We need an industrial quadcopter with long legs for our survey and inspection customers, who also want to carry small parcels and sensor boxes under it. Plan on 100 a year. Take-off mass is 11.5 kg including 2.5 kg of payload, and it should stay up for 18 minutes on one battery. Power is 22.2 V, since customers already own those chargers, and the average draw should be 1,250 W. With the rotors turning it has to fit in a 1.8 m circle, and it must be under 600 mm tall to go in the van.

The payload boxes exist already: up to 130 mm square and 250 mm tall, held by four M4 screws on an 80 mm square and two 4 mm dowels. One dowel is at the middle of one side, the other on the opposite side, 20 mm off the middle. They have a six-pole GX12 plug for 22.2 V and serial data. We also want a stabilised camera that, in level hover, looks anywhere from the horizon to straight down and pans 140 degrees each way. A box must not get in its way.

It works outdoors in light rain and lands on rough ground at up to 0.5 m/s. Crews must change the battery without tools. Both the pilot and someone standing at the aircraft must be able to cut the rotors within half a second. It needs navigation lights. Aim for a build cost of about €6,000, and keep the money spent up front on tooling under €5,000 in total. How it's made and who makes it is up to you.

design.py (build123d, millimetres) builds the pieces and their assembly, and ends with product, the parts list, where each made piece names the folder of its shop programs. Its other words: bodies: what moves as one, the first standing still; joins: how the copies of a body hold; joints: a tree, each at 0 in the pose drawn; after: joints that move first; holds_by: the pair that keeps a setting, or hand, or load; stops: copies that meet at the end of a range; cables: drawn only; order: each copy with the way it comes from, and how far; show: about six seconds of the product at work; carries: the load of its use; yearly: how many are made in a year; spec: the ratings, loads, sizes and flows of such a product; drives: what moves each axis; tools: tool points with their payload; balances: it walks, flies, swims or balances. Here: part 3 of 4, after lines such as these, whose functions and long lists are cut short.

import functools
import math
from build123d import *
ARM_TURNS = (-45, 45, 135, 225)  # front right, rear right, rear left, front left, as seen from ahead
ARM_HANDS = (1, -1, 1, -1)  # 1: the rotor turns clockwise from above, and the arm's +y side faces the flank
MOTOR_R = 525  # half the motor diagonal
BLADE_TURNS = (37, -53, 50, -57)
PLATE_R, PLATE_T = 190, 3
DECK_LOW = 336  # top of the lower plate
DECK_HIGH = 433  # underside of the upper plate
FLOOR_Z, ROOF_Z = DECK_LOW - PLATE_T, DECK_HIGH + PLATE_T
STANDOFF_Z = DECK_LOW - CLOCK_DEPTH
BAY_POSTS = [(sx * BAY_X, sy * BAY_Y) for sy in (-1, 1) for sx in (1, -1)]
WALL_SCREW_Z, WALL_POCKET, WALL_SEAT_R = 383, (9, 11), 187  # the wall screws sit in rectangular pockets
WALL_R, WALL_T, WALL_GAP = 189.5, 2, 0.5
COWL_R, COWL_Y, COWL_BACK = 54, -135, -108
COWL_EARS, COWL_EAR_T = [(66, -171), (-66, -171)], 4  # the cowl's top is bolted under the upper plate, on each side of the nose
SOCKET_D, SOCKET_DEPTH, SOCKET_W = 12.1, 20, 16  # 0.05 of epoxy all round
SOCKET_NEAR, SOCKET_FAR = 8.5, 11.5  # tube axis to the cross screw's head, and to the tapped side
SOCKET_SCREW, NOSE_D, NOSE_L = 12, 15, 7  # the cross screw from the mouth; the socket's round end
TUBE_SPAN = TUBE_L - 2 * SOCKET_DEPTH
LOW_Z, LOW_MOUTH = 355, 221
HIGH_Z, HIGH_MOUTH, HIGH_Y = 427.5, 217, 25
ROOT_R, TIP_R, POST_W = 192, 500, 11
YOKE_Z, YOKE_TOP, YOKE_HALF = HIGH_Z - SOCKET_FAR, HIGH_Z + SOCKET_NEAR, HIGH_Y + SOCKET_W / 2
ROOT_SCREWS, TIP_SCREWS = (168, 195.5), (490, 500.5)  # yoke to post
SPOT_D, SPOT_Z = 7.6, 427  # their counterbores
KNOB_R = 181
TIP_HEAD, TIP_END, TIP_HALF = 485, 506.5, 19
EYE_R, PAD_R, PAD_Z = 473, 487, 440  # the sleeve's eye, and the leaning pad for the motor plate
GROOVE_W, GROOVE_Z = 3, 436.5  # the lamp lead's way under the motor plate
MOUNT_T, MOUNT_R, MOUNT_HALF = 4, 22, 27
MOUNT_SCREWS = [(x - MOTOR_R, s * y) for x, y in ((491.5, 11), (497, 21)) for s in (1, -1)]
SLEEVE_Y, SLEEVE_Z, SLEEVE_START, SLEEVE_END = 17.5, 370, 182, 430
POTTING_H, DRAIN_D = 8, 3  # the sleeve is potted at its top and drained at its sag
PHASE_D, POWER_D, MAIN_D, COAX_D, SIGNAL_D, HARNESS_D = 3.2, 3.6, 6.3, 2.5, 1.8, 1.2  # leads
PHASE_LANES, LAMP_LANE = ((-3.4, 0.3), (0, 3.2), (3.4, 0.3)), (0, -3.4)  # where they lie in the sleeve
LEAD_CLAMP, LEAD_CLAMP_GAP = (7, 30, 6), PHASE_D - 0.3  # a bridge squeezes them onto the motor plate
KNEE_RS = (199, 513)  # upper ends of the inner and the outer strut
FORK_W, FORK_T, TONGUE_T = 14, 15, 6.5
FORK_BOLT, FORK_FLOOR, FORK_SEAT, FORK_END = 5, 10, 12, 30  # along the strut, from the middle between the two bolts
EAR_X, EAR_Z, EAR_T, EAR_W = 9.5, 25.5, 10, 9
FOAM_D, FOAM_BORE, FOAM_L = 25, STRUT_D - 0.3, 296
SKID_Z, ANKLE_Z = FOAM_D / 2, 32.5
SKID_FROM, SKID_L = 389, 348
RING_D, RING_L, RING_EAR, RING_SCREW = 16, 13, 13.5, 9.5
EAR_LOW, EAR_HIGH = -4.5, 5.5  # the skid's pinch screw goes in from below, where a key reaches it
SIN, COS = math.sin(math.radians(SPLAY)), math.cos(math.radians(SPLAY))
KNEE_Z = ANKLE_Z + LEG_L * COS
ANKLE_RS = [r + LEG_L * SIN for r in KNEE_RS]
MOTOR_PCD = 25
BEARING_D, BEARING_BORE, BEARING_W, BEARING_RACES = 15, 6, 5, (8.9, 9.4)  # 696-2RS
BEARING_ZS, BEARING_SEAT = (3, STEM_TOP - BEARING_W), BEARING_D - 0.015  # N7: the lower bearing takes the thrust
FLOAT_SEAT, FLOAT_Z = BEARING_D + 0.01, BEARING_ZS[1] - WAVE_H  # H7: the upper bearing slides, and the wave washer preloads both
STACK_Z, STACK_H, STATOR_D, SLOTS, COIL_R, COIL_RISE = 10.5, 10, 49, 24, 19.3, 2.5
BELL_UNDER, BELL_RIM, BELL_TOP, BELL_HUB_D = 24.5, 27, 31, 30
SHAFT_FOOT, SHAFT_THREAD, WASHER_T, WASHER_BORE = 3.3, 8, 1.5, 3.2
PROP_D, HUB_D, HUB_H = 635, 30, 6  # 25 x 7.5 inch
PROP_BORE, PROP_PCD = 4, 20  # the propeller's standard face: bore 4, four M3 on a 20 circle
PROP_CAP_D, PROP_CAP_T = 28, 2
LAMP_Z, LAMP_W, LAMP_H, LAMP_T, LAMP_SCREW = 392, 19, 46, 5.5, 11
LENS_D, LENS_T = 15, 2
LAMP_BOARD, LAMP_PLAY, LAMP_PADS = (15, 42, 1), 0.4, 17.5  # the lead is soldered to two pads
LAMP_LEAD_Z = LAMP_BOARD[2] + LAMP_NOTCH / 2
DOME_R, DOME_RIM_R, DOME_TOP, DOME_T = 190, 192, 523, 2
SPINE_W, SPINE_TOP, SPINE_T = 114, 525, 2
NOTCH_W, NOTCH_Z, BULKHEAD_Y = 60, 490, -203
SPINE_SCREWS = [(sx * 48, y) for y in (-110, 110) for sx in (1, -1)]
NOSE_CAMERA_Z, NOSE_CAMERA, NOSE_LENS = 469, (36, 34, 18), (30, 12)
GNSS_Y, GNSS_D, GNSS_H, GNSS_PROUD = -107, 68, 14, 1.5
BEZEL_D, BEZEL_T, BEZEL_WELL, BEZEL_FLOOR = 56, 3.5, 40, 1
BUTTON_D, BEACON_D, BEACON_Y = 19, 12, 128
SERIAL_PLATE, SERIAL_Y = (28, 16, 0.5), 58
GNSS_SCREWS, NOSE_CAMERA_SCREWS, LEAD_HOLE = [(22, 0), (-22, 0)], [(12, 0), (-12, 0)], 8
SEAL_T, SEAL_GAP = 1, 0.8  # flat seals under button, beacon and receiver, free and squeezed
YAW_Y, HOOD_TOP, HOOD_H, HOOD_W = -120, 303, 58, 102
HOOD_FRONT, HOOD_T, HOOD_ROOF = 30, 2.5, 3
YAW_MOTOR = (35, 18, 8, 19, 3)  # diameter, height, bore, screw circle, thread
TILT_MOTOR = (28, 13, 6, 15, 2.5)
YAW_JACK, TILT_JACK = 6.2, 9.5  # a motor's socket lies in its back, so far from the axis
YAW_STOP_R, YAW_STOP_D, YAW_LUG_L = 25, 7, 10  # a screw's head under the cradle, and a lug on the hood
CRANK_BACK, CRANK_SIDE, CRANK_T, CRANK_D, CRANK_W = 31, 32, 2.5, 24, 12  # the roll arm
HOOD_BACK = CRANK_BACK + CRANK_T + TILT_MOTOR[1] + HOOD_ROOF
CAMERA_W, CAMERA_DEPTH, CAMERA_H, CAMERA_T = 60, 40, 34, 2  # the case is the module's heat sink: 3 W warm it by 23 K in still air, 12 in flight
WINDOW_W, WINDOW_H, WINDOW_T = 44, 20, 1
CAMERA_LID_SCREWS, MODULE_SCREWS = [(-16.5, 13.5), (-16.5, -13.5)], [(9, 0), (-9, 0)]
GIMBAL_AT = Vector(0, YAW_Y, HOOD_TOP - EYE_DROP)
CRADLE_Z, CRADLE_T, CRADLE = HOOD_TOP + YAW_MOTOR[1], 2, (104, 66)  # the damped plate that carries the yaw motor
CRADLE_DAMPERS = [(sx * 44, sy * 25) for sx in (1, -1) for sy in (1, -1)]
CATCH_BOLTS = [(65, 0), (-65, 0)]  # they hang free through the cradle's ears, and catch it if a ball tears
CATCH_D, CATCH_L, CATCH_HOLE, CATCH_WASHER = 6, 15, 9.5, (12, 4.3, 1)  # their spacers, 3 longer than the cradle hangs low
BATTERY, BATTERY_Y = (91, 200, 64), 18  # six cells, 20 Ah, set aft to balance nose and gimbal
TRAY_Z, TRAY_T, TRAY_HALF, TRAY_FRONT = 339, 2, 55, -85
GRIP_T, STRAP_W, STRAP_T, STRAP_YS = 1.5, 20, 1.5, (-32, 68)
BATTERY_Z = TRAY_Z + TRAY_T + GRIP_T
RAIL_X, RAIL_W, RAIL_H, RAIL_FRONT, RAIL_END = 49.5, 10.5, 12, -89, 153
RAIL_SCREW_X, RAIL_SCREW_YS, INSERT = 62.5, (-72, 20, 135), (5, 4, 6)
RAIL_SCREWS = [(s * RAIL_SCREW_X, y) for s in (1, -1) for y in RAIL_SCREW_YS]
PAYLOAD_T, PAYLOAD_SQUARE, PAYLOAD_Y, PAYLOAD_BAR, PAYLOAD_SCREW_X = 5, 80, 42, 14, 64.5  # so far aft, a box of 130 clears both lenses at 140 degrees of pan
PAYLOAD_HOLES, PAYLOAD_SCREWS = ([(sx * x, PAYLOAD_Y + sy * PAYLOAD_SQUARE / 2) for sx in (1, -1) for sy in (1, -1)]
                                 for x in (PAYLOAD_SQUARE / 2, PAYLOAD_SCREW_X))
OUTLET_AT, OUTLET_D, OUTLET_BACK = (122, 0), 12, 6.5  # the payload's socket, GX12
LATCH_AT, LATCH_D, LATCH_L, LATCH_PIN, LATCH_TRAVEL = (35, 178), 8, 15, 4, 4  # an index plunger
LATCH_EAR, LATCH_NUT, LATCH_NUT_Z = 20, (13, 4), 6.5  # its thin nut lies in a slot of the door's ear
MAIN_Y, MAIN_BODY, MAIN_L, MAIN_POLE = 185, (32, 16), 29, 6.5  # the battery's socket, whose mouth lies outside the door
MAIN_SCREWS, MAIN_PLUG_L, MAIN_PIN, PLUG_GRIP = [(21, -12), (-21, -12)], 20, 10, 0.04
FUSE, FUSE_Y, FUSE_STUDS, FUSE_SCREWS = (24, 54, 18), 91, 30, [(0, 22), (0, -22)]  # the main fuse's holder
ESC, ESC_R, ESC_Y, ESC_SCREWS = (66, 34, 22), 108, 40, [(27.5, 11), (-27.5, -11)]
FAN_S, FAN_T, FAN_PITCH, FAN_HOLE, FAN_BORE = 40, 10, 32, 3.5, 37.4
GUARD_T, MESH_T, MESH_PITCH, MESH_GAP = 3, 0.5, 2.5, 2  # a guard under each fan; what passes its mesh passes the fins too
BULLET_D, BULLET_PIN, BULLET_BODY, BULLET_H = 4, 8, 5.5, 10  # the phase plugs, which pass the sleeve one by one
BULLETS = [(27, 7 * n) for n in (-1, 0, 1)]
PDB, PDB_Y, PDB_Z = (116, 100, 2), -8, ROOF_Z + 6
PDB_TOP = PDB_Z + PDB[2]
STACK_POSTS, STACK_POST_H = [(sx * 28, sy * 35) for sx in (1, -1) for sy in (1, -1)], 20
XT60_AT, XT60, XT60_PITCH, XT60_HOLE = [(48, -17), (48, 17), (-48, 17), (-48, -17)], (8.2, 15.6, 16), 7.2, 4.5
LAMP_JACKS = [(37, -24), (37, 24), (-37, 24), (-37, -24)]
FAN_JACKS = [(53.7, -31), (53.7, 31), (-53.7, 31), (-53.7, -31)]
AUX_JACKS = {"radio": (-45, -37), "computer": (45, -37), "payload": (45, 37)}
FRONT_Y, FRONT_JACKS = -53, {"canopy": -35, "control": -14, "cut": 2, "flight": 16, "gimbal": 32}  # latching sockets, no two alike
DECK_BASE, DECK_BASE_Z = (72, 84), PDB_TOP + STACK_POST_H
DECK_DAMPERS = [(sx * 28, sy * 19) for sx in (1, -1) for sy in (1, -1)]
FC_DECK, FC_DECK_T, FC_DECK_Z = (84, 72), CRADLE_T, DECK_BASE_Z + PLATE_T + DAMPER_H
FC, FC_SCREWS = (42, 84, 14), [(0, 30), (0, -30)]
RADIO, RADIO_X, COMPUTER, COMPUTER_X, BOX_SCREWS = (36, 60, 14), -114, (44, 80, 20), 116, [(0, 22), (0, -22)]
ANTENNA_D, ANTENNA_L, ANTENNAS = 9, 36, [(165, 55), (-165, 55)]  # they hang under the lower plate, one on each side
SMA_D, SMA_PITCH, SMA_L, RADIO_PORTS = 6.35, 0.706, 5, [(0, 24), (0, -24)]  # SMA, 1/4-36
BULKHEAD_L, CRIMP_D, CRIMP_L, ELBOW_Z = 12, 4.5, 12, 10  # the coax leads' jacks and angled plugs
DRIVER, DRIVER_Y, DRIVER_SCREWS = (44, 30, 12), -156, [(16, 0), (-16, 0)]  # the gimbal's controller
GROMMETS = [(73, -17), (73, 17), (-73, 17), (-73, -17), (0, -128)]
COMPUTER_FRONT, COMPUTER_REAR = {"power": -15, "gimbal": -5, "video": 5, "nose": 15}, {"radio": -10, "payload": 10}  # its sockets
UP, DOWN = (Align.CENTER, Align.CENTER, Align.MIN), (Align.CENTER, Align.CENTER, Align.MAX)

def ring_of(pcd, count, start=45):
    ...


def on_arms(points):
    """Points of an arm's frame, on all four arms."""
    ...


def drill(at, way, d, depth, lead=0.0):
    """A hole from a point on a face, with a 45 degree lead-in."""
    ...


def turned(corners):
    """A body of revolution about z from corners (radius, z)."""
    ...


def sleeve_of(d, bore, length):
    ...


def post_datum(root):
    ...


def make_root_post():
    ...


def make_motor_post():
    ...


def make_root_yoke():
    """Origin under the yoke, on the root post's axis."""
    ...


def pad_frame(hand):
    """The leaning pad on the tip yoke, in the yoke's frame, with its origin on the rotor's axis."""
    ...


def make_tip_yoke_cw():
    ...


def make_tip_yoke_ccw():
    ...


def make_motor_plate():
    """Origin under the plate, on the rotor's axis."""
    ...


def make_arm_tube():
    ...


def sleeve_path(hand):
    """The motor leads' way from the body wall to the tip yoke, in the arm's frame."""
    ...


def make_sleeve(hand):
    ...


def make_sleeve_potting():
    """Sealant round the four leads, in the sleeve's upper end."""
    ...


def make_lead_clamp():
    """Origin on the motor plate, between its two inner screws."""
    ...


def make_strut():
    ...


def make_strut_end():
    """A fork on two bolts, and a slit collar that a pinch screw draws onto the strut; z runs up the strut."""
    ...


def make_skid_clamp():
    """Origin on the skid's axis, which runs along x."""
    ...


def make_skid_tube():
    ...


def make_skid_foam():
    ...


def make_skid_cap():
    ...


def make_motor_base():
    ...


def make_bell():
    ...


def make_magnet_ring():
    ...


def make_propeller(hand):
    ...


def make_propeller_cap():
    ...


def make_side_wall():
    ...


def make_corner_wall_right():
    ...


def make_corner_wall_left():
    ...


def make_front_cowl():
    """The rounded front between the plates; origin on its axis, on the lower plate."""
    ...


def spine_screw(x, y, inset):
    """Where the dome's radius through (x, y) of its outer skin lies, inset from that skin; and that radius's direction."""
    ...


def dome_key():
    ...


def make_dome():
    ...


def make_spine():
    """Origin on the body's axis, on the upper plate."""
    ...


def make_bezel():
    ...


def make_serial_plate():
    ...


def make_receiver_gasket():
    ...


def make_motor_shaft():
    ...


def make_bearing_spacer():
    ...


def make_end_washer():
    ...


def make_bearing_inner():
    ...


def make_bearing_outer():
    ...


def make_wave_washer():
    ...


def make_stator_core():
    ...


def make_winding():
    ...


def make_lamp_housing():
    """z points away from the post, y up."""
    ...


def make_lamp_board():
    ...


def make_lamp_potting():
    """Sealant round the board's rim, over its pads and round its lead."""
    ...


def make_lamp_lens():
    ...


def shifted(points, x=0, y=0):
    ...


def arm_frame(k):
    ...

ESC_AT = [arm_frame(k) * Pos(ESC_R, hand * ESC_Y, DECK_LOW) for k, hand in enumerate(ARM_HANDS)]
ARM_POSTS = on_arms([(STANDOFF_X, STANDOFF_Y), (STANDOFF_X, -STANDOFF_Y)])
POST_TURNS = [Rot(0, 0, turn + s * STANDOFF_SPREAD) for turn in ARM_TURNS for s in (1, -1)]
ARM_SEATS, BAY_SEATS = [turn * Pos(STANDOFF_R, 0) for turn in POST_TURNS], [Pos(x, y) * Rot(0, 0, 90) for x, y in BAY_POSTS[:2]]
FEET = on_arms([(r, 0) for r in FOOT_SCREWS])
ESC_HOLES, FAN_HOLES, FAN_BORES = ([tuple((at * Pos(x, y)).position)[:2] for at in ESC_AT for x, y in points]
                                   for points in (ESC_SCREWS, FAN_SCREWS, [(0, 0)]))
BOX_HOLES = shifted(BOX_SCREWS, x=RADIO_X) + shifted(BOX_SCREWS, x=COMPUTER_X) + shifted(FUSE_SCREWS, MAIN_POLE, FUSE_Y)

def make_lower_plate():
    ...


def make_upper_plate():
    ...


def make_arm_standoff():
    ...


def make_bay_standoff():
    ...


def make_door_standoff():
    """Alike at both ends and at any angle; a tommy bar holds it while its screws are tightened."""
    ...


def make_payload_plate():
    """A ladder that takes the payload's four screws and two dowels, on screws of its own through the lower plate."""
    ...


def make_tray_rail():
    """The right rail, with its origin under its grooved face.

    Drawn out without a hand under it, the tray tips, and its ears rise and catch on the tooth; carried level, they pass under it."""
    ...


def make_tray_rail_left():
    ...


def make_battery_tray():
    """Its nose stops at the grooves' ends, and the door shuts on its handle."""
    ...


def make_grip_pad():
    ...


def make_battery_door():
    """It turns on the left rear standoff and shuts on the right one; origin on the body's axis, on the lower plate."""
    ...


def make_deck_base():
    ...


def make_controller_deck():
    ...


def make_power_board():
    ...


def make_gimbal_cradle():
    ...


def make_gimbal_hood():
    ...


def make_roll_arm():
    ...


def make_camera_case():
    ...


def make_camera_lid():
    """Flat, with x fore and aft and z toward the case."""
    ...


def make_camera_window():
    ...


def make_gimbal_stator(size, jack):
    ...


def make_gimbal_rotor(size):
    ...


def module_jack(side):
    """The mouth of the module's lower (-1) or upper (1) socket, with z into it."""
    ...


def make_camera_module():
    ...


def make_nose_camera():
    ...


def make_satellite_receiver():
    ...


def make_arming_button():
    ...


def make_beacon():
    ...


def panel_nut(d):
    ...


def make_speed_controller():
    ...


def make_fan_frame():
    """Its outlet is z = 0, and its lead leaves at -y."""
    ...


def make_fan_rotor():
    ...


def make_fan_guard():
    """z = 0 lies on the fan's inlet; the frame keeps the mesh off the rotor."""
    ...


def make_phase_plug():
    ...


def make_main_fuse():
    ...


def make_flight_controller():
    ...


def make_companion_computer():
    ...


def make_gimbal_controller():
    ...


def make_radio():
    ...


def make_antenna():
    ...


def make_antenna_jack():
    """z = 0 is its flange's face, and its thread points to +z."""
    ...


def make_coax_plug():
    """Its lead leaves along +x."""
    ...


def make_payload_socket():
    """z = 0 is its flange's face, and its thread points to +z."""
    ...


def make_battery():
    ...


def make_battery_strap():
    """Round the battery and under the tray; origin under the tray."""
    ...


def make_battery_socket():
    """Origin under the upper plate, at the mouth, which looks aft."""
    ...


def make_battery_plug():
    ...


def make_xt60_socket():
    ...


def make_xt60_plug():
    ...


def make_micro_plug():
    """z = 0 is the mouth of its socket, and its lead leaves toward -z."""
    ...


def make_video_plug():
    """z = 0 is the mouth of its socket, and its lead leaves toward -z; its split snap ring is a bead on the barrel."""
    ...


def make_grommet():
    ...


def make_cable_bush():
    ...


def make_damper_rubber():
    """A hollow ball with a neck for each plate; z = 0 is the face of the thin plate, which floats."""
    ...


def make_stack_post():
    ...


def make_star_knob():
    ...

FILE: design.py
def make_latch_body():
    with BuildPart() as body:
        Cylinder(LATCH_D / 2, LATCH_L, align=DOWN)
        chamfer(body.edges().group_by(Axis.Z)[0], 0.6)
        with BuildSketch():
            RegularPolygon(5, 6, major_radius=False)
        extrude(amount=5)
        Cylinder(LATCH_PIN / 2 + 0.03, 4 * LATCH_L, mode=Mode.SUBTRACT)
    return body.part


def make_latch_plunger():
    r, tip, low = LATCH_PIN / 2, -LATCH_L - LATCH_TRAVEL, 5.3
    with BuildPart() as plunger:
        add(turned([(0, tip), (r - 0.3, tip), (r, tip + 0.3), (r, low), (5.6, low), (5.2, low + 6, 5), (9, low + 10, 2), (9, low + 14, 3), (4, low + 17, 5),
                    (0, low + 17)]))
    return plunger.part


def make_latch_nut():
    flats, high = LATCH_NUT
    with BuildPart() as nut:
        with BuildSketch():
            RegularPolygon(flats / 2, 6, major_radius=False)
            Circle(LATCH_D / 2, mode=Mode.SUBTRACT)
        extrude(amount=high)
    return nut.part


def make_key_nut():
    with BuildPart() as nut:
        with BuildSketch():
            RegularPolygon(3.5, 6, major_radius=False)
        extrude(amount=3.2)
        add(turned([(0, 3.2), (3.3, 3.2), (3.3, 8, 3.2), (0, 8)]))
        drill((0, 0, 0), (0, 0, 1), 4, 4.8)
    return nut.part


def make_insert():
    with BuildPart() as insert:
        with Locations((0, 0, -INSERT[2])):
            add(sleeve_of(*INSERT))
    return insert.part


# Head diameter, head height, key
HEADS = {("ISO4762", 3): (5.5, 3, 2.5), ("ISO4762", 4): (7, 4, 3), ("ISO7380", 2.5): (4.7, 1.4, 1.5), ("ISO7380", 3): (5.7, 1.65, 2),
         ("ISO7380", 4): (7.6, 2.2, 2.5), ("ISO10642", 3): (6.72, 1.86, 2), ("TAPPING", 2.9): (5.5, 2.4, 0)}


@functools.cache
def screw(name):
    kind, size = name.split()
    d, length = map(float, size.lstrip("M").split("x"))
    across, high, key = HEADS[kind, d]
    r, rim = d / 2, across / 2
    tip = [(0, -length), (0.1 * d, -length), (r, 0.8 * d - length)] if kind == "TAPPING" else [(0, -length), (0.38 * d, -length), (r, 0.12 * d - length)]
    head = {"ISO4762": [(r, 0), (rim, 0), (rim, 0.9 * high), (rim - 0.1 * high, high), (0, high)],
            "ISO7380": [(r, 0), (rim, 0), (rim, 0.15 * high), (0.9 * rim, 0.42 * high), (0.68 * rim, 0.78 * high), (0.42 * rim, high), (0, high)],
            "ISO10642": [(r, -high), (rim, 0), (0, 0)],
            "TAPPING": [(r, 0), (rim, 0), (rim, 0.58 * high), (0.65 * rim, high), (0, high)]}[kind]
    with BuildPart() as part:
        add(turned(tip + head))
        with BuildSketch(Plane.XY.offset(head[-1][1])):
            if key:
                RegularPolygon(key / 2, 6, major_radius=False)
            else:
                Rectangle(d, 0.2 * d)
                Rectangle(0.2 * d, d)
        extrude(amount=-0.55 * high, mode=Mode.SUBTRACT)
    return part.part


@functools.cache
def lock_nut(d):
    flats, high, ring = {3: (5.5, 2.4, 4), 4: (7, 3.2, 5)}[d]
    with BuildPart() as nut:
        with BuildSketch():
            RegularPolygon(flats / 2, 6, major_radius=False)
        extrude(amount=high)
        add(turned([(0, high), (0.47 * flats, high), (0.47 * flats, ring - 0.4), (0.4 * flats, ring), (0, ring)]))
        drill((0, 0, 0), (0, 0, 1), d, ring)
    return nut.part


# ---------------------------------------------------------------- places

def aim(at, z, x=None):
    return Plane(at, z_dir=z, x_dir=x).location


def each(frames, *places):
    return [frame * place for frame in frames for place in places]


def on_top(points, z):
    return [Pos(x, y, z) for x, y in points]


def from_below(points, z):
    return [aim((x, y, z), (0, 0, -1), (1, 0, 0)) for x, y in points]


ARMS = [arm_frame(k) for k in range(4)]
ROOT_YOKES, TIP_YOKES = each(ARMS, Pos(ROOT_R, 0, YOKE_Z)), each(ARMS, Pos(TIP_R, 0, YOKE_Z))
# The root sockets' mouths, each with the side of the cross screw's head at the tip
TUBE_MOUTHS = [(LOW_MOUTH, 0, LOW_Z, -1), (HIGH_MOUTH, HIGH_Y, HIGH_Z, 1), (HIGH_MOUTH, -HIGH_Y, HIGH_Z, 1)]
TUBES = each(ARMS, *[aim((r - SOCKET_DEPTH, y, z), (1, 0, 0), (0, 0, 1)) for r, y, z, head in TUBE_MOUTHS])
TUBE_SCREWS = each(ARMS, *[aim((r + x, y, z + head * SOCKET_NEAR), (0, 0, head), (1, 0, 0)) for r, y, z, tip in TUBE_MOUTHS
                           for x, head in ((-SOCKET_SCREW, 1), (TUBE_SPAN + SOCKET_SCREW, tip))])
PADS = [at * pad_frame(hand) for at, hand in zip(TIP_YOKES, ARM_HANDS)]
MOTORS = each(PADS, Pos(0, 0, MOUNT_T))
ROTORS = [at * Rot(0, 0, blade - turn) for at, blade, turn in zip(MOTORS, BLADE_TURNS, ARM_TURNS)]
LAMPS = each(ARMS, aim((TIP_R + POST_W / 2, 0, LAMP_Z), (1, 0, 0), (0, 1, 0)))

KNEES = each(ARMS, *[aim((r, 0, KNEE_Z), (SIN, 0, -COS), (-COS, 0, -SIN)) for r in KNEE_RS])
ANKLES = each(ARMS, *[aim((r, 0, ANKLE_Z), (-SIN, 0, COS), (-COS, 0, -SIN)) for r in ANKLE_RS])
STRUT_ENDS = [end for pair in zip(KNEES, ANKLES) for end in pair]
CLAMPS = [ARMS[k] * Pos(r, 0, SKID_Z) for k in range(4) for r in ANKLE_RS]


def through_end(end, x, z, width, head):
    """A bolt's head (1) or its nut (-1) on a strut end; the heads face the nose."""
    side = head * (1 if Plane(end).y_dir.Y < 0 else -1)
    return end * aim((x, side * width / 2, z), (0, side, 0), (0, 0, 1))


FORK_BOLTS, FORK_NUTS = ([through_end(end, 0, z, FORK_T, head) for end in STRUT_ENDS for z in (FORK_BOLT, -FORK_BOLT)] for head in (1, -1))
PINCH_SCREWS, PINCH_NUTS = ([through_end(end, EAR_X, EAR_Z, EAR_T, head) for end in STRUT_ENDS] for head in (1, -1))
SKID_CAPS = each(ARMS, aim((SKID_FROM, 0, SKID_Z), (1, 0, 0)), aim((SKID_FROM + SKID_L, 0, SKID_Z), (-1, 0, 0)))
WALL_SCREWS = each(POST_TURNS, aim((WALL_SEAT_R, 0, WALL_SCREW_Z), (1, 0, 0)))
CANOPY = Pos(0, 0, ROOF_Z)
SPINE_SCREW_AT = [CANOPY * aim(at, -way) for at, way in (spine_screw(x, y, DOME_T) for x, y in SPINE_SCREWS)]
NOSE = aim((0, BULKHEAD_Y, NOSE_CAMERA_Z), (0, -1, 0), (1, 0, 0))
GNSS_Z = SPINE_TOP + GNSS_PROUD - GNSS_H
GIMBAL = Pos(GIMBAL_AT)
YAW = aim((0, YAW_Y, CRADLE_Z), (0, 0, -1), (1, 0, 0))
ROLL = GIMBAL * aim((0, HOOD_BACK - HOOD_ROOF, 0), (0, -1, 0), (1, 0, 0))
PITCH_MOTOR = GIMBAL * aim((CRANK_SIDE, 0, 0), (-1, 0, 0), (0, 1, 0))
DAMPERS = on_top(shifted(CRADLE_DAMPERS, y=YAW_Y), CRADLE_Z + CRADLE_T) + from_below(DECK_DAMPERS, FC_DECK_Z)
CATCHES = from_below(shifted(CATCH_BOLTS, y=YAW_Y), FLOOR_Z)
YAW_STOP = [(0, YAW_Y - YAW_STOP_R)]
FANS = [at * Pos(0, 0, -PLATE_T) * Rot(0, 0, -90 - 45 * hand) * Rot(180, 0, 0) for at, hand in zip(ESC_AT, ARM_HANDS)]
BULKHEADS, OUTLET = from_below(ANTENNAS, DECK_LOW), from_below([OUTLET_AT], DECK_LOW)[0]
COAX_PLUGS = [Pos(RADIO_X + x, y, ROOF_Z + RADIO[2]) * Rot(0, 0, turn) for (x, y), turn in zip(RADIO_PORTS, (90, 180))]
VIDEO_JACK = aim((COMPUTER_X + COMPUTER_FRONT["video"], -COMPUTER[1] / 2, ROOF_Z + COMPUTER[2] / 2), (0, 1, 0))
XT60_TURN = Rot(0, 0, 180)  # the bevelled end is minus, and lies at -y
LATCH = Pos(*LATCH_AT, DECK_LOW + WALL_GAP + LATCH_L)
BUTTON_Z, BEACON_Z = SPINE_TOP + BEZEL_FLOOR + SEAL_GAP, SPINE_TOP + SEAL_GAP
TILT_RING, YAW_RING = ring_of(TILT_MOTOR[3], 4), ring_of(YAW_MOTOR[3], 4)
UNIT_SCREWS = (from_below(ESC_HOLES + shifted(DRIVER_SCREWS, y=DRIVER_Y), FLOOR_Z) + from_below(BOX_HOLES, DECK_HIGH)
               + on_top(shifted(MAIN_SCREWS, y=MAIN_Y), ROOF_Z) + each([NOSE], *from_below(NOSE_CAMERA_SCREWS, -3)))
DECK_SCREWS = (from_below(FC_SCREWS, FC_DECK_Z) + from_below(shifted(GNSS_SCREWS, y=GNSS_Y), GNSS_Z - SEAL_GAP - SPINE_T)
               + on_top(shifted(YAW_RING, y=YAW_Y), CRADLE_Z + CRADLE_T))
GIMBAL_SCREWS = (each([ROLL], *from_below(TILT_RING, -HOOD_ROOF), *on_top(TILT_RING, TILT_MOTOR[1] + CRANK_T))
                 + each([PITCH_MOTOR], *from_below(TILT_RING, -CRANK_T), *on_top(TILT_RING, TILT_MOTOR[1] + CAMERA_T))
                 + [GIMBAL * aim((x, CAMERA_DEPTH / 2, z), (0, 1, 0)) for x, z in MODULE_SCREWS])
FASTENERS = {"Tube screw": "ISO4762 M3x20", "Fork bolt": "ISO4762 M3x20", "Pinch screw": "ISO4762 M3x16", "Skid screw": "ISO4762 M3x10",
             "Yoke screw": "ISO4762 M4x16", "Frame screw": "ISO7380 M4x10", "Top screw": "ISO7380 M4x30", "Rail screw": "ISO7380 M4x8",
             "Stack screw": "ISO7380 M4x20", "Wall screw": "ISO7380 M3x10", "Cowl screw": "ISO7380 M3x10", "Mount screw": "ISO7380 M3x10",
             "Motor screw": "ISO4762 M3x8", "End screw": "ISO7380 M3x8", "Propeller screw": "ISO4762 M3x14", "Lamp screw": "ISO7380 M2.5x10",
             "Unit screw": "ISO7380 M3x8", "Deck screw": "ISO7380 M3x6", "Hood screw": "ISO10642 M3x8", "Gimbal screw": "ISO7380 M2.5x6",
             "Lid screw": "ISO7380 M2.5x10", "Spine screw": "TAPPING 2.9x9.5", "Payload screw": "ISO7380 M4x8", "Base screw": "ISO7380 M4x10",
             "Clamp screw": "ISO7380 M3x16", "Fan screw": "ISO7380 M3x25", "Stop screw": "ISO4762 M4x8", "Key screw": "ISO7380 M4x8",
             "Catch bolt": "ISO7380 M4x30", "Cowl bolt": "ISO7380 M3x16"}


def copies(piece, places):
    return [place * piece for place in places]


def screws(name, places):
    return copies(screw(FASTENERS[name]), places)


if __name__ == "__main__":
    lens = make_lamp_lens()
    assembly = Compound(children=[
        Pos(0, 0, FLOOR_Z) * make_lower_plate(),  # Lower plate-1
        Pos(0, 0, DECK_HIGH) * make_upper_plate(),  # Upper plate-1
        *copies(make_arm_standoff(), each(ARM_SEATS, Pos(0, 0, STANDOFF_Z))),  # Arm standoff
        *copies(make_bay_standoff(), each(BAY_SEATS, Pos(0, 0, STANDOFF_Z))),  # Bay standoff
        *copies(make_door_standoff(), on_top(BAY_POSTS[2:], DECK_LOW)),  # Door standoff
        *screws("Frame screw", from_below(ARM_POSTS + BAY_POSTS + FEET, FLOOR_Z) + on_top(BAY_POSTS, ROOF_Z)),  # Frame screw
        *screws("Top screw", on_top(ARM_POSTS, ROOF_Z)),  # Top screw
        *copies(make_root_post(), each(ARMS, Pos(post_datum(True)))),  # Root post
        *copies(make_root_yoke(), ROOT_YOKES),  # Root yoke
        *copies(make_motor_post(), each(ARMS, Pos(post_datum(False)))),  # Motor post
        *copies(make_tip_yoke_cw(), TIP_YOKES[0::2]),  # Tip yoke CW
        *copies(make_tip_yoke_ccw(), TIP_YOKES[1::2]),  # Tip yoke CCW
        *screws("Yoke screw", each(ARMS, *[Pos(r, 0, SPOT_Z) for r in ROOT_SCREWS + TIP_SCREWS])),  # Yoke screw
        *copies(make_arm_tube(), TUBES),  # Arm tube
        *screws("Tube screw", TUBE_SCREWS),  # Tube screw
        *copies(make_sleeve(1), each(ARMS[0::2], Pos(SLEEVE_START, 0, SLEEVE_Z))),  # Lead sleeve CW
        *copies(make_sleeve(-1), each(ARMS[1::2], Pos(SLEEVE_START, 0, SLEEVE_Z))),  # Lead sleeve CCW
        *copies(make_sleeve_potting(), each(ARMS, Pos(EYE_R, 0, SLEEVE_END - POTTING_H))),  # Sleeve potting
        *copies(make_strut(), each(KNEES, Pos(0, 0, FORK_SEAT))),  # Strut
        *copies(make_strut_end(), STRUT_ENDS),  # Strut end
        *screws("Fork bolt", FORK_BOLTS),  # Fork bolt
        *copies(lock_nut(3), FORK_NUTS),  # Fork nut
        *screws("Pinch screw", PINCH_SCREWS),  # Pinch screw
        *copies(lock_nut(3), PINCH_NUTS),  # Pinch nut
        *copies(make_skid_clamp(), CLAMPS),  # Skid clamp
        *screws("Skid screw", each(CLAMPS, *from_below([(0, RING_SCREW)], EAR_LOW))),  # Skid screw
        *copies(make_skid_tube(), SKID_CAPS[0::2]),  # Skid tube
        *copies(make_skid_foam(), each(ARMS, aim((ANKLE_RS[1] - RING_L / 2 - 0.5, 0, SKID_Z), (-1, 0, 0)))),  # Skid foam
        *copies(make_skid_cap(), SKID_CAPS),  # Skid cap
        *copies(make_motor_plate(), PADS),  # Motor plate
        *screws("Mount screw", each(MOTORS, *on_top(MOUNT_SCREWS[2:], 0))),  # Mount screw
        *copies(make_lead_clamp(), each(MOTORS, Pos(MOUNT_SCREWS[0][0], 0, 0))),  # Lead clamp
        *screws("Clamp screw", each(MOTORS, *on_top(MOUNT_SCREWS[:2], LEAD_CLAMP[2]))),  # Clamp screw
        *screws("Motor screw", each(PADS, *from_below(ring_of(MOTOR_PCD, 4), 0))),  # Motor screw
        *copies(make_motor_base(), MOTORS),  # Motor base
        *copies(make_stator_core(), MOTORS),  # Stator core
        *copies(make_winding(), MOTORS),  # Stator winding
        *copies(make_bearing_outer(), each(MOTORS, *[Pos(0, 0, z) for z in BEARING_ZS])),  # Bearing outer ring
        *copies(make_bearing_inner(), each(ROTORS, *[Pos(0, 0, z) for z in BEARING_ZS])),  # Bearing inner ring
        *copies(make_wave_washer(), each(MOTORS, Pos(0, 0, FLOAT_Z))),  # Wave washer
        *copies(make_bearing_spacer(), each(ROTORS, Pos(0, 0, BEARING_ZS[0] + BEARING_W))),  # Bearing spacer
        *copies(make_motor_shaft(), ROTORS),  # Motor shaft
        *copies(make_bell(), ROTORS),  # Bell
        *copies(make_magnet_ring(), ROTORS),  # Magnet ring
        *copies(make_end_washer(), each(ROTORS, Pos(0, 0, BEARING_ZS[0] - WASHER_T))),  # End washer
        *screws("End screw", each(ROTORS, *from_below([(0, 0)], BEARING_ZS[0] - WASHER_T))),  # End screw
        *copies(make_propeller(1), each(ROTORS[0::2], Pos(0, 0, BELL_TOP))),  # Propeller CW
        *copies(make_propeller(-1), each(ROTORS[1::2], Pos(0, 0, BELL_TOP))),  # Propeller CCW
        *copies(make_propeller_cap(), each(ROTORS, Pos(0, 0, BELL_TOP + HUB_H))),  # Propeller cap
        *screws("Propeller screw", each(ROTORS, *on_top(ring_of(PROP_PCD, 4), BELL_TOP + HUB_H + PROP_CAP_T))),  # Propeller screw
        *copies(make_lamp_housing(), LAMPS),  # Lamp housing
        *copies(make_lamp_board(), LAMPS),  # Lamp board
        *copies(make_lamp_potting(), LAMPS),  # Lamp potting
        *copies(lens, each(LAMPS[:2], Pos(0, 0, LAMP_T - LENS_T))),  # Port lens
        *copies(lens, each(LAMPS[2:], Pos(0, 0, LAMP_T - LENS_T))),  # Starboard lens
        *screws("Lamp screw", each(LAMPS, *on_top([(0, LAMP_SCREW), (0, -LAMP_SCREW)], LAMP_T))),  # Lamp screw
        *copies(make_side_wall(), each([Pos(0, 0, DECK_LOW)], Rot(0, 0, 0), Rot(0, 0, 180))),  # Side wall
        *copies(make_corner_wall_right(), each([Pos(0, 0, DECK_LOW)], Rot(0, 0, 0), Rot(0, 0, 180))),  # Corner wall right
        *copies(make_corner_wall_left(), each([Pos(0, 0, DECK_LOW)], Rot(0, 0, 0), Rot(0, 0, 180))),  # Corner wall left
        *screws("Wall screw", WALL_SCREWS),  # Wall screw
        Pos(0, COWL_Y, DECK_LOW) * make_front_cowl(),  # Front cowl-1
        *screws("Cowl screw", [aim((x, y - 8, WALL_SCREW_Z), (0, -1, 0)) for x, y in BAY_POSTS[:2]]),  # Cowl screw
        *screws("Cowl bolt", on_top(COWL_EARS, ROOF_Z)),  # Cowl bolt
        *copies(lock_nut(3), from_below(COWL_EARS, DECK_HIGH - COWL_EAR_T)),  # Cowl nut
        CANOPY * make_dome(),  # Dome-1
        CANOPY * make_spine(),  # Spine-1
        *screws("Spine screw", SPINE_SCREW_AT),  # Spine screw
        *copies(make_star_knob(), on_top(on_arms([(KNOB_R, 0)]), ROOF_Z + DOME_T)),  # Dome knob
        Pos(*dome_key(), ROOF_Z) * make_key_nut(),  # Key nut-1
        Pos(*dome_key(), DECK_HIGH - 0.8) * sleeve_of(9, 4.3, 0.8),  # Key washer-1
        *screws("Key screw", from_below([dome_key()], DECK_HIGH - 0.8)),  # Key screw
        NOSE * make_nose_camera(),  # Nose camera-1
        Pos(0, GNSS_Y, GNSS_Z) * make_satellite_receiver(),  # Satellite receiver-1
        Pos(0, GNSS_Y, GNSS_Z - SEAL_GAP) * make_receiver_gasket(),  # Receiver gasket-1
        Pos(0, SERIAL_Y, SPINE_TOP) * make_serial_plate(),  # Serial plate-1
        Pos(0, 0, SPINE_TOP) * make_bezel(),  # Button bezel-1
        Pos(0, 0, SPINE_TOP + BEZEL_FLOOR) * sleeve_of(BUTTON_D + 3, BUTTON_D, SEAL_T),  # Button seal-1
        Pos(0, 0, BUTTON_Z) * make_arming_button(),  # Arming button-1
        Pos(0, 0, SPINE_TOP - SPINE_T) * panel_nut(BUTTON_D),  # Button nut-1
        Pos(0, BEACON_Y, SPINE_TOP) * sleeve_of(BEACON_D + 3, BEACON_D, SEAL_T),  # Beacon seal-1
        Pos(0, BEACON_Y, BEACON_Z) * make_beacon(),  # Beacon-1
        Pos(0, BEACON_Y, SPINE_TOP - SPINE_T) * panel_nut(BEACON_D),  # Beacon nut-1
        Pos(0, 0, FLOOR_Z - PAYLOAD_T) * make_payload_plate(),  # Payload plate-1
        *screws("Payload screw", on_top(PAYLOAD_SCREWS, DECK_LOW)),  # Payload screw
        OUTLET * make_payload_socket(),  # Payload socket-1
        Pos(*OUTLET_AT, FLOOR_Z) * panel_nut(OUTLET_D),  # Socket nut-1
        Pos(RAIL_X, 0, DECK_LOW) * make_tray_rail(),  # Tray rail-1
        Pos(-RAIL_X, 0, DECK_LOW) * make_tray_rail_left(),  # Tray rail left-1
        *copies(make_insert(), from_below(RAIL_SCREWS, DECK_LOW)),  # Rail insert
        *screws("Rail screw", from_below(RAIL_SCREWS, FLOOR_Z)),  # Rail screw
        Pos(0, 0, TRAY_Z) * make_battery_tray(),  # Battery tray-1
        Pos(0, BATTERY_Y, TRAY_Z + TRAY_T) * make_grip_pad(),  # Grip pad-1
        Pos(0, BATTERY_Y, BATTERY_Z) * make_battery(),  # Battery-1
        *copies(make_battery_strap(), [Pos(0, y, TRAY_Z) for y in STRAP_YS]),  # Battery strap
        Pos(0, 0, DECK_LOW) * make_battery_door(),  # Battery door-1
        LATCH * make_latch_body(),  # Latch body-1
        LATCH * make_latch_plunger(),  # Latch plunger-1
        Pos(*LATCH_AT, DECK_LOW + LATCH_NUT_Z) * Rot(0, 0, 90) * make_latch_nut(),  # Latch nut-1
        Pos(0, MAIN_Y, DECK_HIGH) * make_battery_socket(),  # Battery socket-1
        Pos(0, MAIN_Y, DECK_HIGH) * make_battery_plug(),  # Battery plug-1
        Pos(MAIN_POLE, FUSE_Y, ROOF_Z) * make_main_fuse(),  # Main fuse-1
        *copies(make_speed_controller(), ESC_AT),  # Speed controller
        *copies(make_fan_frame(), FANS),  # Fan frame
        *copies(make_fan_rotor(), FANS),  # Fan rotor
        *copies(make_fan_guard(), each(FANS, Pos(0, 0, FAN_T))),  # Fan guard
        *screws("Fan screw", from_below(FAN_HOLES, FLOOR_Z - FAN_T - GUARD_T)),  # Fan screw
        *copies(lock_nut(3), on_top(FAN_HOLES, DECK_LOW)),  # Fan nut
        *copies(make_phase_plug(), each(ESC_AT, *on_top(BULLETS, ESC[2]))),  # Phase plug
        *copies(make_grommet(), on_top(GROMMETS, DECK_HIGH) + [Pos(0, YAW_Y, FLOOR_Z)]),  # Grommet
        *copies(sleeve_of(8, 4.3, PDB_Z - ROOF_Z), on_top(STACK_POSTS, ROOF_Z)),  # Board spacer
        Pos(0, 0, PDB_Z) * make_power_board(),  # Power board-1
        *copies(make_xt60_socket(), each(on_top(XT60_AT, PDB_TOP), XT60_TURN)),  # Controller socket
        *copies(make_xt60_plug(), each(on_top(XT60_AT, PDB_TOP + XT60[2]), XT60_TURN)),  # Controller plug
        *copies(make_stack_post(), on_top(STACK_POSTS, PDB_TOP)),  # Deck post
        *screws("Stack screw", from_below(STACK_POSTS, DECK_HIGH)),  # Stack screw
        Pos(0, 0, DECK_BASE_Z) * make_deck_base(),  # Deck base-1
        *screws("Base screw", on_top(STACK_POSTS, DECK_BASE_Z + PLATE_T)),  # Base screw
        *copies(make_damper_rubber(), DAMPERS),  # Damper rubber
        Pos(0, 0, FC_DECK_Z) * make_controller_deck(),  # Controller deck-1
        Pos(0, 0, FC_DECK_Z + FC_DECK_T) * make_flight_controller(),  # Flight controller-1
        Pos(RADIO_X, 0, ROOF_Z) * make_radio(),  # Radio-1
        *copies(make_coax_plug(), COAX_PLUGS),  # Coax plug
        *copies(make_antenna_jack(), BULKHEADS),  # Antenna jack
        *copies(panel_nut(SMA_D), on_top(ANTENNAS, FLOOR_Z)),  # Jack nut
        *copies(make_antenna(), each(BULKHEADS, Pos(0, 0, BULKHEAD_L - SMA_L))),  # Antenna
        Pos(COMPUTER_X, 0, ROOF_Z) * make_companion_computer(),  # Companion computer-1
        Pos(0, DRIVER_Y, DECK_LOW) * make_gimbal_controller(),  # Gimbal controller-1
        *screws("Unit screw", UNIT_SCREWS),  # Unit screw
        *screws("Deck screw", DECK_SCREWS),  # Deck screw
        Pos(0, YAW_Y, CRADLE_Z) * make_gimbal_cradle(),  # Gimbal cradle-1
        *screws("Catch bolt", on_top(shifted(CATCH_BOLTS, y=YAW_Y), DECK_LOW)),  # Catch bolt
        *copies(sleeve_of(CATCH_D, 4.2, CATCH_L), CATCHES),  # Catch spacer
        *copies(sleeve_of(*CATCH_WASHER), each(CATCHES, Pos(0, 0, CATCH_L))),  # Catch washer
        *copies(lock_nut(4), each(CATCHES, Pos(0, 0, CATCH_L + CATCH_WASHER[2]))),  # Catch nut
        *screws("Stop screw", from_below(YAW_STOP, CRADLE_Z)),  # Stop screw
        *copies(lock_nut(4), on_top(YAW_STOP, CRADLE_Z + CRADLE_T)),  # Stop nut
        YAW * make_gimbal_stator(YAW_MOTOR, -YAW_JACK),  # Yaw stator-1
        YAW * make_gimbal_rotor(YAW_MOTOR),  # Yaw rotor-1
        GIMBAL * make_gimbal_hood(),  # Gimbal hood-1
        *screws("Hood screw", each([YAW], *on_top(YAW_RING, YAW_MOTOR[1] + HOOD_ROOF))),  # Hood screw
        *copies(make_gimbal_stator(TILT_MOTOR, TILT_JACK), [ROLL, PITCH_MOTOR]),  # Tilt stator
        *copies(make_gimbal_rotor(TILT_MOTOR), [ROLL, PITCH_MOTOR]),  # Tilt rotor
        *copies(make_micro_plug(), [YAW * Pos(-YAW_JACK, 0), *each([ROLL, PITCH_MOTOR], Pos(TILT_JACK, 0)), GIMBAL * module_jack(-1)]),  # Micro plug
        *copies(make_video_plug(), [GIMBAL * module_jack(1), VIDEO_JACK]),  # Video plug
        GIMBAL * make_roll_arm(),  # Roll arm-1
        *copies(make_cable_bush(), [ROLL * Pos(0, 0, TILT_MOTOR[1] + CRANK_T), PITCH_MOTOR * Pos(0, 0, -CRANK_T) * Rot(180, 0, 0)]),  # Cable bush
        GIMBAL * make_camera_case(),  # Camera case-1
        GIMBAL * aim((-CAMERA_W / 2, 0, 0), (1, 0, 0), (0, 1, 0)) * make_camera_lid(),  # Camera lid-1
        GIMBAL * make_camera_module(),  # Camera module-1
        GIMBAL * aim((0, WINDOW_T - CAMERA_DEPTH / 2, 0), (0, -1, 0), (1, 0, 0)) * make_camera_window(),  # Camera window-1
        *screws("Gimbal screw", GIMBAL_SCREWS),  # Gimbal screw
        *screws("Lid screw", [GIMBAL * aim((-CAMERA_W / 2, y, z), (-1, 0, 0)) for y, z in CAMERA_LID_SCREWS]),  # Lid screw
    ])


# ---------------------------------------------------------------- order of assembly

def some(name, *numbers):
    return [f"{name}-{n}" for n in numbers]


def span(name, first, last):
    return some(name, *range(first, last + 1))


def of(name, k, count=1):
    """The copies of a piece that belong to the k-th set of count."""
    return span(name, k * count + 1, (k + 1) * count)


def handed(name, k):
    return [f"{name} {'CW' if ARM_HANDS[k] > 0 else 'CCW'}-{k // 2 + 1}"]


def lens_of(k):
    return [f"{'Port' if k < 2 else 'Starboard'} lens-{k % 2 + 1}"]


def xyz(v):
    return [round(c, 6) for c in v]


def put(names, way=None, travel=30):
    names = [names] if isinstance(names, str) else names
    return {"put": names} if way is None else {"put": names, "from": xyz(Plane(way).z_dir if isinstance(way, Location) else way), "travel": travel}


def one_by_one(names, places, travel=30):
    return [put(name, place, travel) for name, place in zip(names, places)]


def group(name, steps, way, travel):
    return [{"group": name, "steps": steps}, put("@" + name, way, travel)]


ABOVE, BELOW, FRONT, REAR, RIGHT, LEFT = Vector(0, 0, 1), Vector(0, 0, -1), Vector(0, -1, 0), Vector(0, 1, 0), Vector(1, 0, 0), Vector(-1, 0, 0)


def outward(k):
    return Plane(ARMS[k]).x_dir


def arm_steps(k):
    out, bolts, cross = outward(k), of("Yoke screw", k, 4), of("Tube screw", k, 6)
    tip = [put(of("Motor post", k)), put(handed("Tip yoke", k), ABOVE), put(bolts[2:], ABOVE)]
    lamp = [put(of("Lamp housing", k)), put(lens_of(k), out), put(of("Lamp board", k), -out), {"put": of("Lamp potting", k), "in_place": "poured"}]
    steps = [put(of("Root post", k)), put(of("Root yoke", k), ABOVE), put(bolts[:2], ABOVE), put(of("Arm tube", k, 3), out),
             *group(f"tip {k + 1}", tip, out, 30), put(cross[1], BELOW), put(cross[:1] + cross[2:], ABOVE),
             *group(f"lamp {k + 1}", lamp, out, 20), put(of("Lamp screw", k, 2), out)]
    return group(f"arm {k + 1}", steps, ABOVE, 130)


def fork_steps(ends):
    bolts = [n for e in ends for n in (2 * e, 2 * e + 1)]
    return [put(some("Fork bolt", *[n + 1 for n in bolts]), FORK_BOLTS[bolts[0]]),
            put(some("Fork nut", *[n + 1 for n in bolts]), FORK_NUTS[bolts[0]], 10)]


def leg_steps(k):
    """Every clamp stays slack until the leg hangs on its arm, so that the bolted forks line it up."""
    out, down, knees, ankles = outward(k), Plane(KNEES[2 * k]).z_dir, (4 * k, 4 * k + 2), (4 * k + 1, 4 * k + 3)
    ends = lambda name, numbers: some(name, *[n + 1 for n in numbers])
    skid = [put(of("Skid tube", k)), put(of("Skid foam", k), out, FOAM_L + 40)]
    for name in ("Skid clamp", "Skid cap"):
        skid += [put(copy, way, 40) for copy, way in zip(of(name, k, 2), (-out, out))]
    skid += [put(ends("Strut end", ankles), -down), *fork_steps(ankles)]
    return [put(ends("Strut end", knees), down), *fork_steps(knees), put(of("Strut", k, 2), down), *group(f"skid {k + 1}", skid, down, 30),
            put(of("Pinch screw", k, 4), PINCH_SCREWS[4 * k]), put(of("Pinch nut", k, 4), PINCH_NUTS[4 * k], 10), put(of("Skid screw", k, 2), BELOW)]


def motor_steps(k):
    up = Plane(MOTORS[k]).z_dir
    bearings = [list(pair) for pair in zip(of("Bearing outer ring", k, 2), of("Bearing inner ring", k, 2))]
    bell = [put(of("Bell", k)), put(of("Motor shaft", k), up, 40), put(of("Magnet ring", k), -up, 40)]
    steps = [put(of("Motor base", k)), put(of("Stator core", k) + of("Stator winding", k), up), put(bearings[0], -up),
             put(of("Bearing spacer", k), up), put(of("Wave washer", k), up), put(bearings[1], up), *group(f"bell {k + 1}", bell, up, 35),
             put(of("End washer", k), -up), put(of("End screw", k), -up), put(of("Motor plate", k), -up), put(of("Motor screw", k, 4), -up)]
    return group(f"motor {k + 1}", steps, up, 30) + [put(of("Mount screw", k, 2), up, 45)]


def lead_steps(k):
    return [{"put": handed("Lead sleeve", k), "in_place": "threaded"}, put(of("Lead clamp", k), MOTORS[k], 45),
            put(of("Clamp screw", k, 2), MOTORS[k], 45), {"put": of("Sleeve potting", k), "in_place": "poured"}]


def propeller_steps(k):
    return [put(names, MOTORS[k]) for names in (handed("Propeller", k), of("Propeller cap", k), of("Propeller screw", k, 4))]


def rail_steps(k, name):
    return group(name.lower(), [put(f"{name}-1"), put(of("Rail insert", k, 3), BELOW)], ABOVE, 30)


# The camera's two leads are laid through the pitch motor before the module goes in, and plugged in at the open mouth.
# Their free ends, whose plugs pass every bore, are then threaded outward through roll arm, hood and yaw motor.
camera_steps = [put("Camera case-1"), put(["Tilt stator-2", "Tilt rotor-2"], RIGHT), put(span("Gimbal screw", 13, 16), LEFT, 55),
                put("Camera module-1", LEFT, 55), put(span("Gimbal screw", 17, 18), REAR), put(["Micro plug-4", "Video plug-1"], LEFT),
                put("Camera lid-1", LEFT), put(span("Lid screw", 1, 2), LEFT), put("Camera window-1", FRONT)]

roll_steps = [put("Roll arm-1"), put("Cable bush-1", FRONT, 10), put("Cable bush-2", RIGHT, 10), put(["Tilt stator-1", "Tilt rotor-1"], REAR),
              put(span("Gimbal screw", 5, 8), FRONT), *group("camera", camera_steps, FRONT, 60),
              put(span("Gimbal screw", 9, 12), RIGHT), put("Micro plug-3", RIGHT)]
cradle_steps = [put("Gimbal cradle-1"), put("Stop screw-1", BELOW), put("Stop nut-1", ABOVE)]
gimbal_steps = [put("Gimbal hood-1"), put(["Yaw stator-1", "Yaw rotor-1"], ABOVE), put(span("Hood screw", 1, 4), BELOW, 85),
                *group("cradle", cradle_steps, ABOVE, 30), put(span("Deck screw", 5, 8), ABOVE), *group("roll arm", roll_steps, FRONT, 85),
                put(span("Gimbal screw", 1, 4), REAR), put("Micro plug-2", REAR), put("Micro plug-1", ABOVE)]
floor_steps = [put("Payload plate-1", BELOW), put(span("Payload screw", 1, 4), ABOVE), *rail_steps(0, "Tray rail"), *rail_steps(1, "Tray rail left"),
               put(span("Rail screw", 1, 6), BELOW), put(span("Speed controller", 1, 4) + ["Gimbal controller-1"], ABOVE),
               put(span("Unit screw", 1, 10), BELOW), *[put(of("Fan frame", k) + of("Fan rotor", k), BELOW) for k in range(4)],
               put(span("Fan guard", 1, 4), BELOW), put(span("Fan screw", 1, 8), BELOW), put(span("Fan nut", 1, 8), ABOVE),
               put(["Payload socket-1", *span("Antenna jack", 1, 2)], ABOVE),
               put(["Socket nut-1", *span("Jack nut", 1, 2)], BELOW), put(span("Damper rubber", 1, 4), BELOW)]
upper_steps = [put("Upper plate-1"), put(span("Grommet", 1, 5), ABOVE), put(["Radio-1", "Companion computer-1", "Main fuse-1"], ABOVE),
               put(span("Unit screw", 11, 16), BELOW), put("Battery socket-1", BELOW), put(span("Unit screw", 17, 18), ABOVE),
               put("Key washer-1", BELOW), put("Key screw-1", BELOW), put("Key nut-1", ABOVE),
               put(span("Coax plug", 1, 2), ABOVE), put(span("Board spacer", 1, 4), ABOVE),
               *group("power board", [put("Power board-1"), put(span("Controller socket", 1, 4), ABOVE)], ABOVE, 30),
               put(span("Stack screw", 1, 4), BELOW), put(span("Deck post", 1, 4), ABOVE), put("Deck base-1", ABOVE),
               put(span("Base screw", 1, 4), ABOVE), put(span("Damper rubber", 5, 8), ABOVE),
               *group("flight deck", [put("Controller deck-1"), put("Flight controller-1", ABOVE), put(span("Deck screw", 1, 2), BELOW)], ABOVE, 30)]
canopy_steps = [put("Spine-1"), put("Nose camera-1", FRONT, 55), {"put": span("Unit screw", 19, 20), "path": [[0, 25, 0], [0, 0, -60]]},
                put("Receiver gasket-1", ABOVE), put("Satellite receiver-1", ABOVE), put(span("Deck screw", 3, 4), BELOW),
                put(["Button bezel-1", "Serial plate-1"], ABOVE), put(["Button seal-1", "Beacon seal-1"], ABOVE), put(["Arming button-1", "Beacon-1"], ABOVE),
                put(["Button nut-1", "Beacon nut-1"], BELOW), put("Dome-1", BELOW, 100), *one_by_one(span("Spine screw", 1, 4), SPINE_SCREW_AT)]
battery_steps = [put("Battery tray-1"), put("Grip pad-1", ABOVE), put("Battery-1", ABOVE),
                 {"put": span("Battery strap", 1, 2), "in_place": "threaded"}]
door_steps = [*group("door", [put("Battery door-1"), put("Latch nut-1", REAR), put("Door standoff-2", ABOVE, 100)], REAR, 60),
              put("Frame screw-12", BELOW), put("Frame screw-24", ABOVE), {"put": ["Latch body-1", "Latch plunger-1"], "path": [[0, 0, 22], [0, 40, 0]]}]
ORDER = [put("Lower plate-1"), put("Grommet-6", ABOVE), put([*span("Arm standoff", 1, 8), *span("Bay standoff", 1, 2), "Door standoff-1"], ABOVE),
         put(span("Frame screw", 1, 11), BELOW), *floor_steps,
         *[step for k in range(4) for step in arm_steps(k)], put(span("Frame screw", 13, 20), BELOW),
         *[step for steps in (leg_steps, motor_steps, lead_steps) for k in range(4) for step in steps(k)], put(span("Phase plug", 1, 12), ABOVE),
         *group("gimbal", gimbal_steps, BELOW, 30), put(span("Catch bolt", 1, 2), ABOVE, 40),
         *[put(span(f"Catch {part}", 1, 2), BELOW) for part in ("spacer", "washer", "nut")],
         *group("upper deck", upper_steps, ABOVE, 40), put(span("Top screw", 1, 8) + span("Frame screw", 21, 23), ABOVE, 40),
         put("Side wall-1", RIGHT, 60), put("Side wall-2", LEFT, 60), put(["Corner wall right-1", "Corner wall left-1"], FRONT, 40),
         put(["Corner wall right-2", "Corner wall left-2"], REAR, 40), *one_by_one(span("Wall screw", 1, 8), WALL_SCREWS, 15),
         put("Front cowl-1", FRONT, 90), put(span("Cowl screw", 1, 2), FRONT), put(span("Cowl bolt", 1, 2), ABOVE),
         put(span("Cowl nut", 1, 2), BELOW, 15), put(span("Controller plug", 1, 4), ABOVE), put("Video plug-2", FRONT, 15),
         put(span("Antenna", 1, 2), BELOW), *group("battery", battery_steps, REAR, 290), *door_steps,
         *group("canopy", canopy_steps, ABOVE, 70), put(span("Dome knob", 1, 4), ABOVE),
         *[step for k in range(4) for step in propeller_steps(k)], put("Battery plug-1", REAR)]


# ---------------------------------------------------------------- cables

def bends(corners, radius, bodies=None):
    """Points and directions along straights that are joined by bends of one radius."""
    corners, bodies = [Vector(c) for c in corners], bodies or ["frame"] * len(corners)
    ways = [(b - a).normalized() for a, b in zip(corners, corners[1:])]
    points = [(bodies[0], corners[0], ways[0])]
    for body, corner, a, b in zip(bodies[1:], corners[1:], ways, ways[1:]):
        half = math.radians(a.get_angle(b)) / 2
        if half < 0.01:
            points.append((body, corner, a))
            continue
        reach = radius * math.tan(half)
        points += [(body, corner - a * reach, a), (body, corner + (b - a).normalized() * radius * (1 / math.cos(half) - 1), (a + b).normalized()),
                   (body, corner + b * reach, b)]
    return points + [(bodies[-1], corners[-1], ways[-1])]


def cable(d, finish, points):
    kept = [p for p, before in zip(points, [None] + points) if before is None or (p[1] - before[1]).length > 0.4]
    return {"d": d, "finish": finish, "through": [[body, [round(c, 2) for c in at], [round(c, 4) for c in way]] for body, at, way in kept]}


def lead(d, finish, *corners, bodies=None):
    return cable(d, finish, bends(corners, 3.3 * d, bodies))


def bundle(d, finishes, side, *corners):
    """Cores that run together, the first starting toward one side."""
    side, cores, r = Vector(side), [[] for _ in finishes], d / 2 / math.sin(math.pi / len(finishes))
    for body, at, way in bends(corners, 4 * d):
        side = (side - way * way.dot(side)).normalized()
        for core, (u, v) in zip(cores, ring_of(2 * r, len(cores), 0)):
            core.append((body, at + side * u + way.cross(side) * v, way))
    return [cable(d, finish, core) for finish, core in zip(finishes, cores)]


def on_arm(k, r, y, z):
    """A point of arm k, with y toward the flank."""
    return (ARMS[k] * Pos(r, ARM_HANDS[k] * y, z)).position


def in_sleeve(k, side, over):
    """A lead's way inside arm k's sleeve, off its middle toward the flank and toward the inside of its sag."""
    path, points = ARMS[k] * sleeve_path(ARM_HANDS[k]), []
    flank = Plane(ARMS[k]).y_dir * ARM_HANDS[k]
    for n in range(15):
        way = path % (n / 14)
        across = (flank - way * way.dot(flank)).normalized()
        points.append(("frame", path @ (n / 14) + across * side + way.cross(across) * ARM_HANDS[k] * over, way))
    return points


BLACK, RED, GREY = "black rubber", "#c0281e plastic", "grey plastic"
JACK_TOP, PLUG_TOP, FC_MID, ESC_MID = PDB_TOP + 6, PDB_TOP + XT60[2] + 8, FC_DECK_Z + FC_DECK_T + FC[2] / 2, DECK_LOW + ESC[2] - 6


def arm_cables(k):
    (gx, gy), (px, py), (jx, jy) = GROMMETS[k], XT60_AT[k], LAMP_JACKS[k]
    sx, sy = math.copysign(1, gx), math.copysign(1, gy)
    inner, plug_top, leads = ESC_R - ESC[0] / 2, DECK_LOW + ESC[2] + BULLET_H, []
    for (u, v), (side, over) in zip(BULLETS, PHASE_LANES):
        y, z, plug = SLEEVE_Y + side, SLEEVE_Z + over, on_arm(k, ESC_R + u, ESC_Y + v, plug_top)
        knee, coil = ((MOTORS[k] * Pos(-r, ARM_HANDS[k] * side, h)).position for r, h in ((COIL_R + 5, LEAD_CLAMP_GAP / 2), (COIL_R - 0.5, STACK_Z - 3.5)))
        top = knee - outward(k) * (MOTOR_R - COIL_R - 5 - EYE_R + over)
        start = bends([plug, plug + Vector(0, 0, 16), on_arm(k, 164, y, z), on_arm(k, SLEEVE_START, y, z)], 3.3 * PHASE_D)
        end = bends([on_arm(k, EYE_R - over, side, SLEEVE_END - POTTING_H), top, knee, coil], 3.3 * PHASE_D)
        leads.append(cable(PHASE_D, BLACK, start[:-1] + in_sleeve(k, side, over)[:-1] + end))
    for s, finish in ((1, RED), (-1, BLACK)):
        y = py + s * XT60_PITCH / 2
        foot = on_arm(k, inner - 13, ESC_Y - s * sy * 3.6, ESC_MID)
        leads.append(lead(POWER_D, finish, (px, y, PLUG_TOP), (px, y, PLUG_TOP + 13), (gx, y, PLUG_TOP + 13), (gx, y, DECK_HIGH - 15),
                          foot + Vector(0, 0, 25), foot, on_arm(k, inner, ESC_Y - s * sy * 3.6, ESC_MID)))
    foot = on_arm(k, inner - 8, ESC_Y + 11, ESC_MID)
    leads.append(lead(SIGNAL_D, GREY, (sx * FC[0] / 2, sy * 20, FC_MID), (sx * 28, sy * 20, FC_MID), (sx * 40, gy, FC_MID + 4),
                      (gx + sx * 5, gy, FC_MID + 4), (gx + sx * 5, gy, DECK_HIGH - 15), foot + Vector(0, 0, 25), foot,
                      on_arm(k, inner, ESC_Y + 11, ESC_MID)))
    fan, (fx, fy), (x, y) = (FANS[k] * Pos(0, -FAN_S / 2, 1.5)).position, FAN_JACKS[k], (gx - sx * 3.7, gy + sy * 4)
    rise = fan + Vector(0, sy * 29, 0)
    leads += bundle(HARNESS_D, (RED, BLACK, GREY), RIGHT, fan, rise, rise + Vector(0, 0, 14), on_arm(k, 100, 8, DECK_LOW + 12), on_arm(k, 100, 8, 385),
                    (x, y, 412), (x, y, JACK_TOP + 12), (fx, fy, JACK_TOP + 12), (fx, fy, JACK_TOP))
    face, under, low, lane = TIP_R + POST_W / 2 + LAMP_LEAD_Z, GROOVE_Z + 1.5, LAMP_LANE[1], jy + sy * 3.5
    start = bends([(jx, jy, JACK_TOP), (jx, jy, JACK_TOP + 7), (jx + sx * 7, lane, JACK_TOP + 7), (gx - sx * 14, lane, JACK_TOP + 7),
                   (gx - sx * 5, gy, JACK_TOP + 7), (gx - sx * 5, gy, 410), on_arm(k, 72, 16, 392), on_arm(k, 156, 2, SLEEVE_Z + low),
                   on_arm(k, 176, SLEEVE_Y, SLEEVE_Z + low), on_arm(k, SLEEVE_START, SLEEVE_Y, SLEEVE_Z + low)], 3.3 * SIGNAL_D)
    end = bends([on_arm(k, EYE_R - low, 0, SLEEVE_END - POTTING_H), on_arm(k, EYE_R - low, 0, under), on_arm(k, TIP_END + 7, 0, under),
                 on_arm(k, face, 0, YOKE_Z + 4), on_arm(k, face, 0, LAMP_Z + LAMP_PADS)], 3.3 * SIGNAL_D)
    return leads + [cable(SIGNAL_D, RED, start[:-1] + in_sleeve(k, *LAMP_LANE)[:-1] + end)]


def from_jack(name, *corners, rise=JACK_TOP + 7, finish=RED):
    """A lead that rises from one of the power board's sockets."""
    x, y = AUX_JACKS[name] if name in AUX_JACKS else (FRONT_JACKS[name], FRONT_Y)
    return lead(SIGNAL_D, finish, (x, y, JACK_TOP), (x, y, rise), *corners)


def jog(x, y, z, way, rise):
    """The two corners of a battery lead's tightest S-bend from (y, z), toward the tail (1) or the nose (-1)."""
    radius = 3.3 * MAIN_D
    angle = math.acos(1 - abs(rise) / (2 * radius))
    reach = radius * math.tan(angle / 2)
    return (x, y + way * reach, z), (x, y + way * (reach + abs(rise) / math.tan(angle)), z + rise)
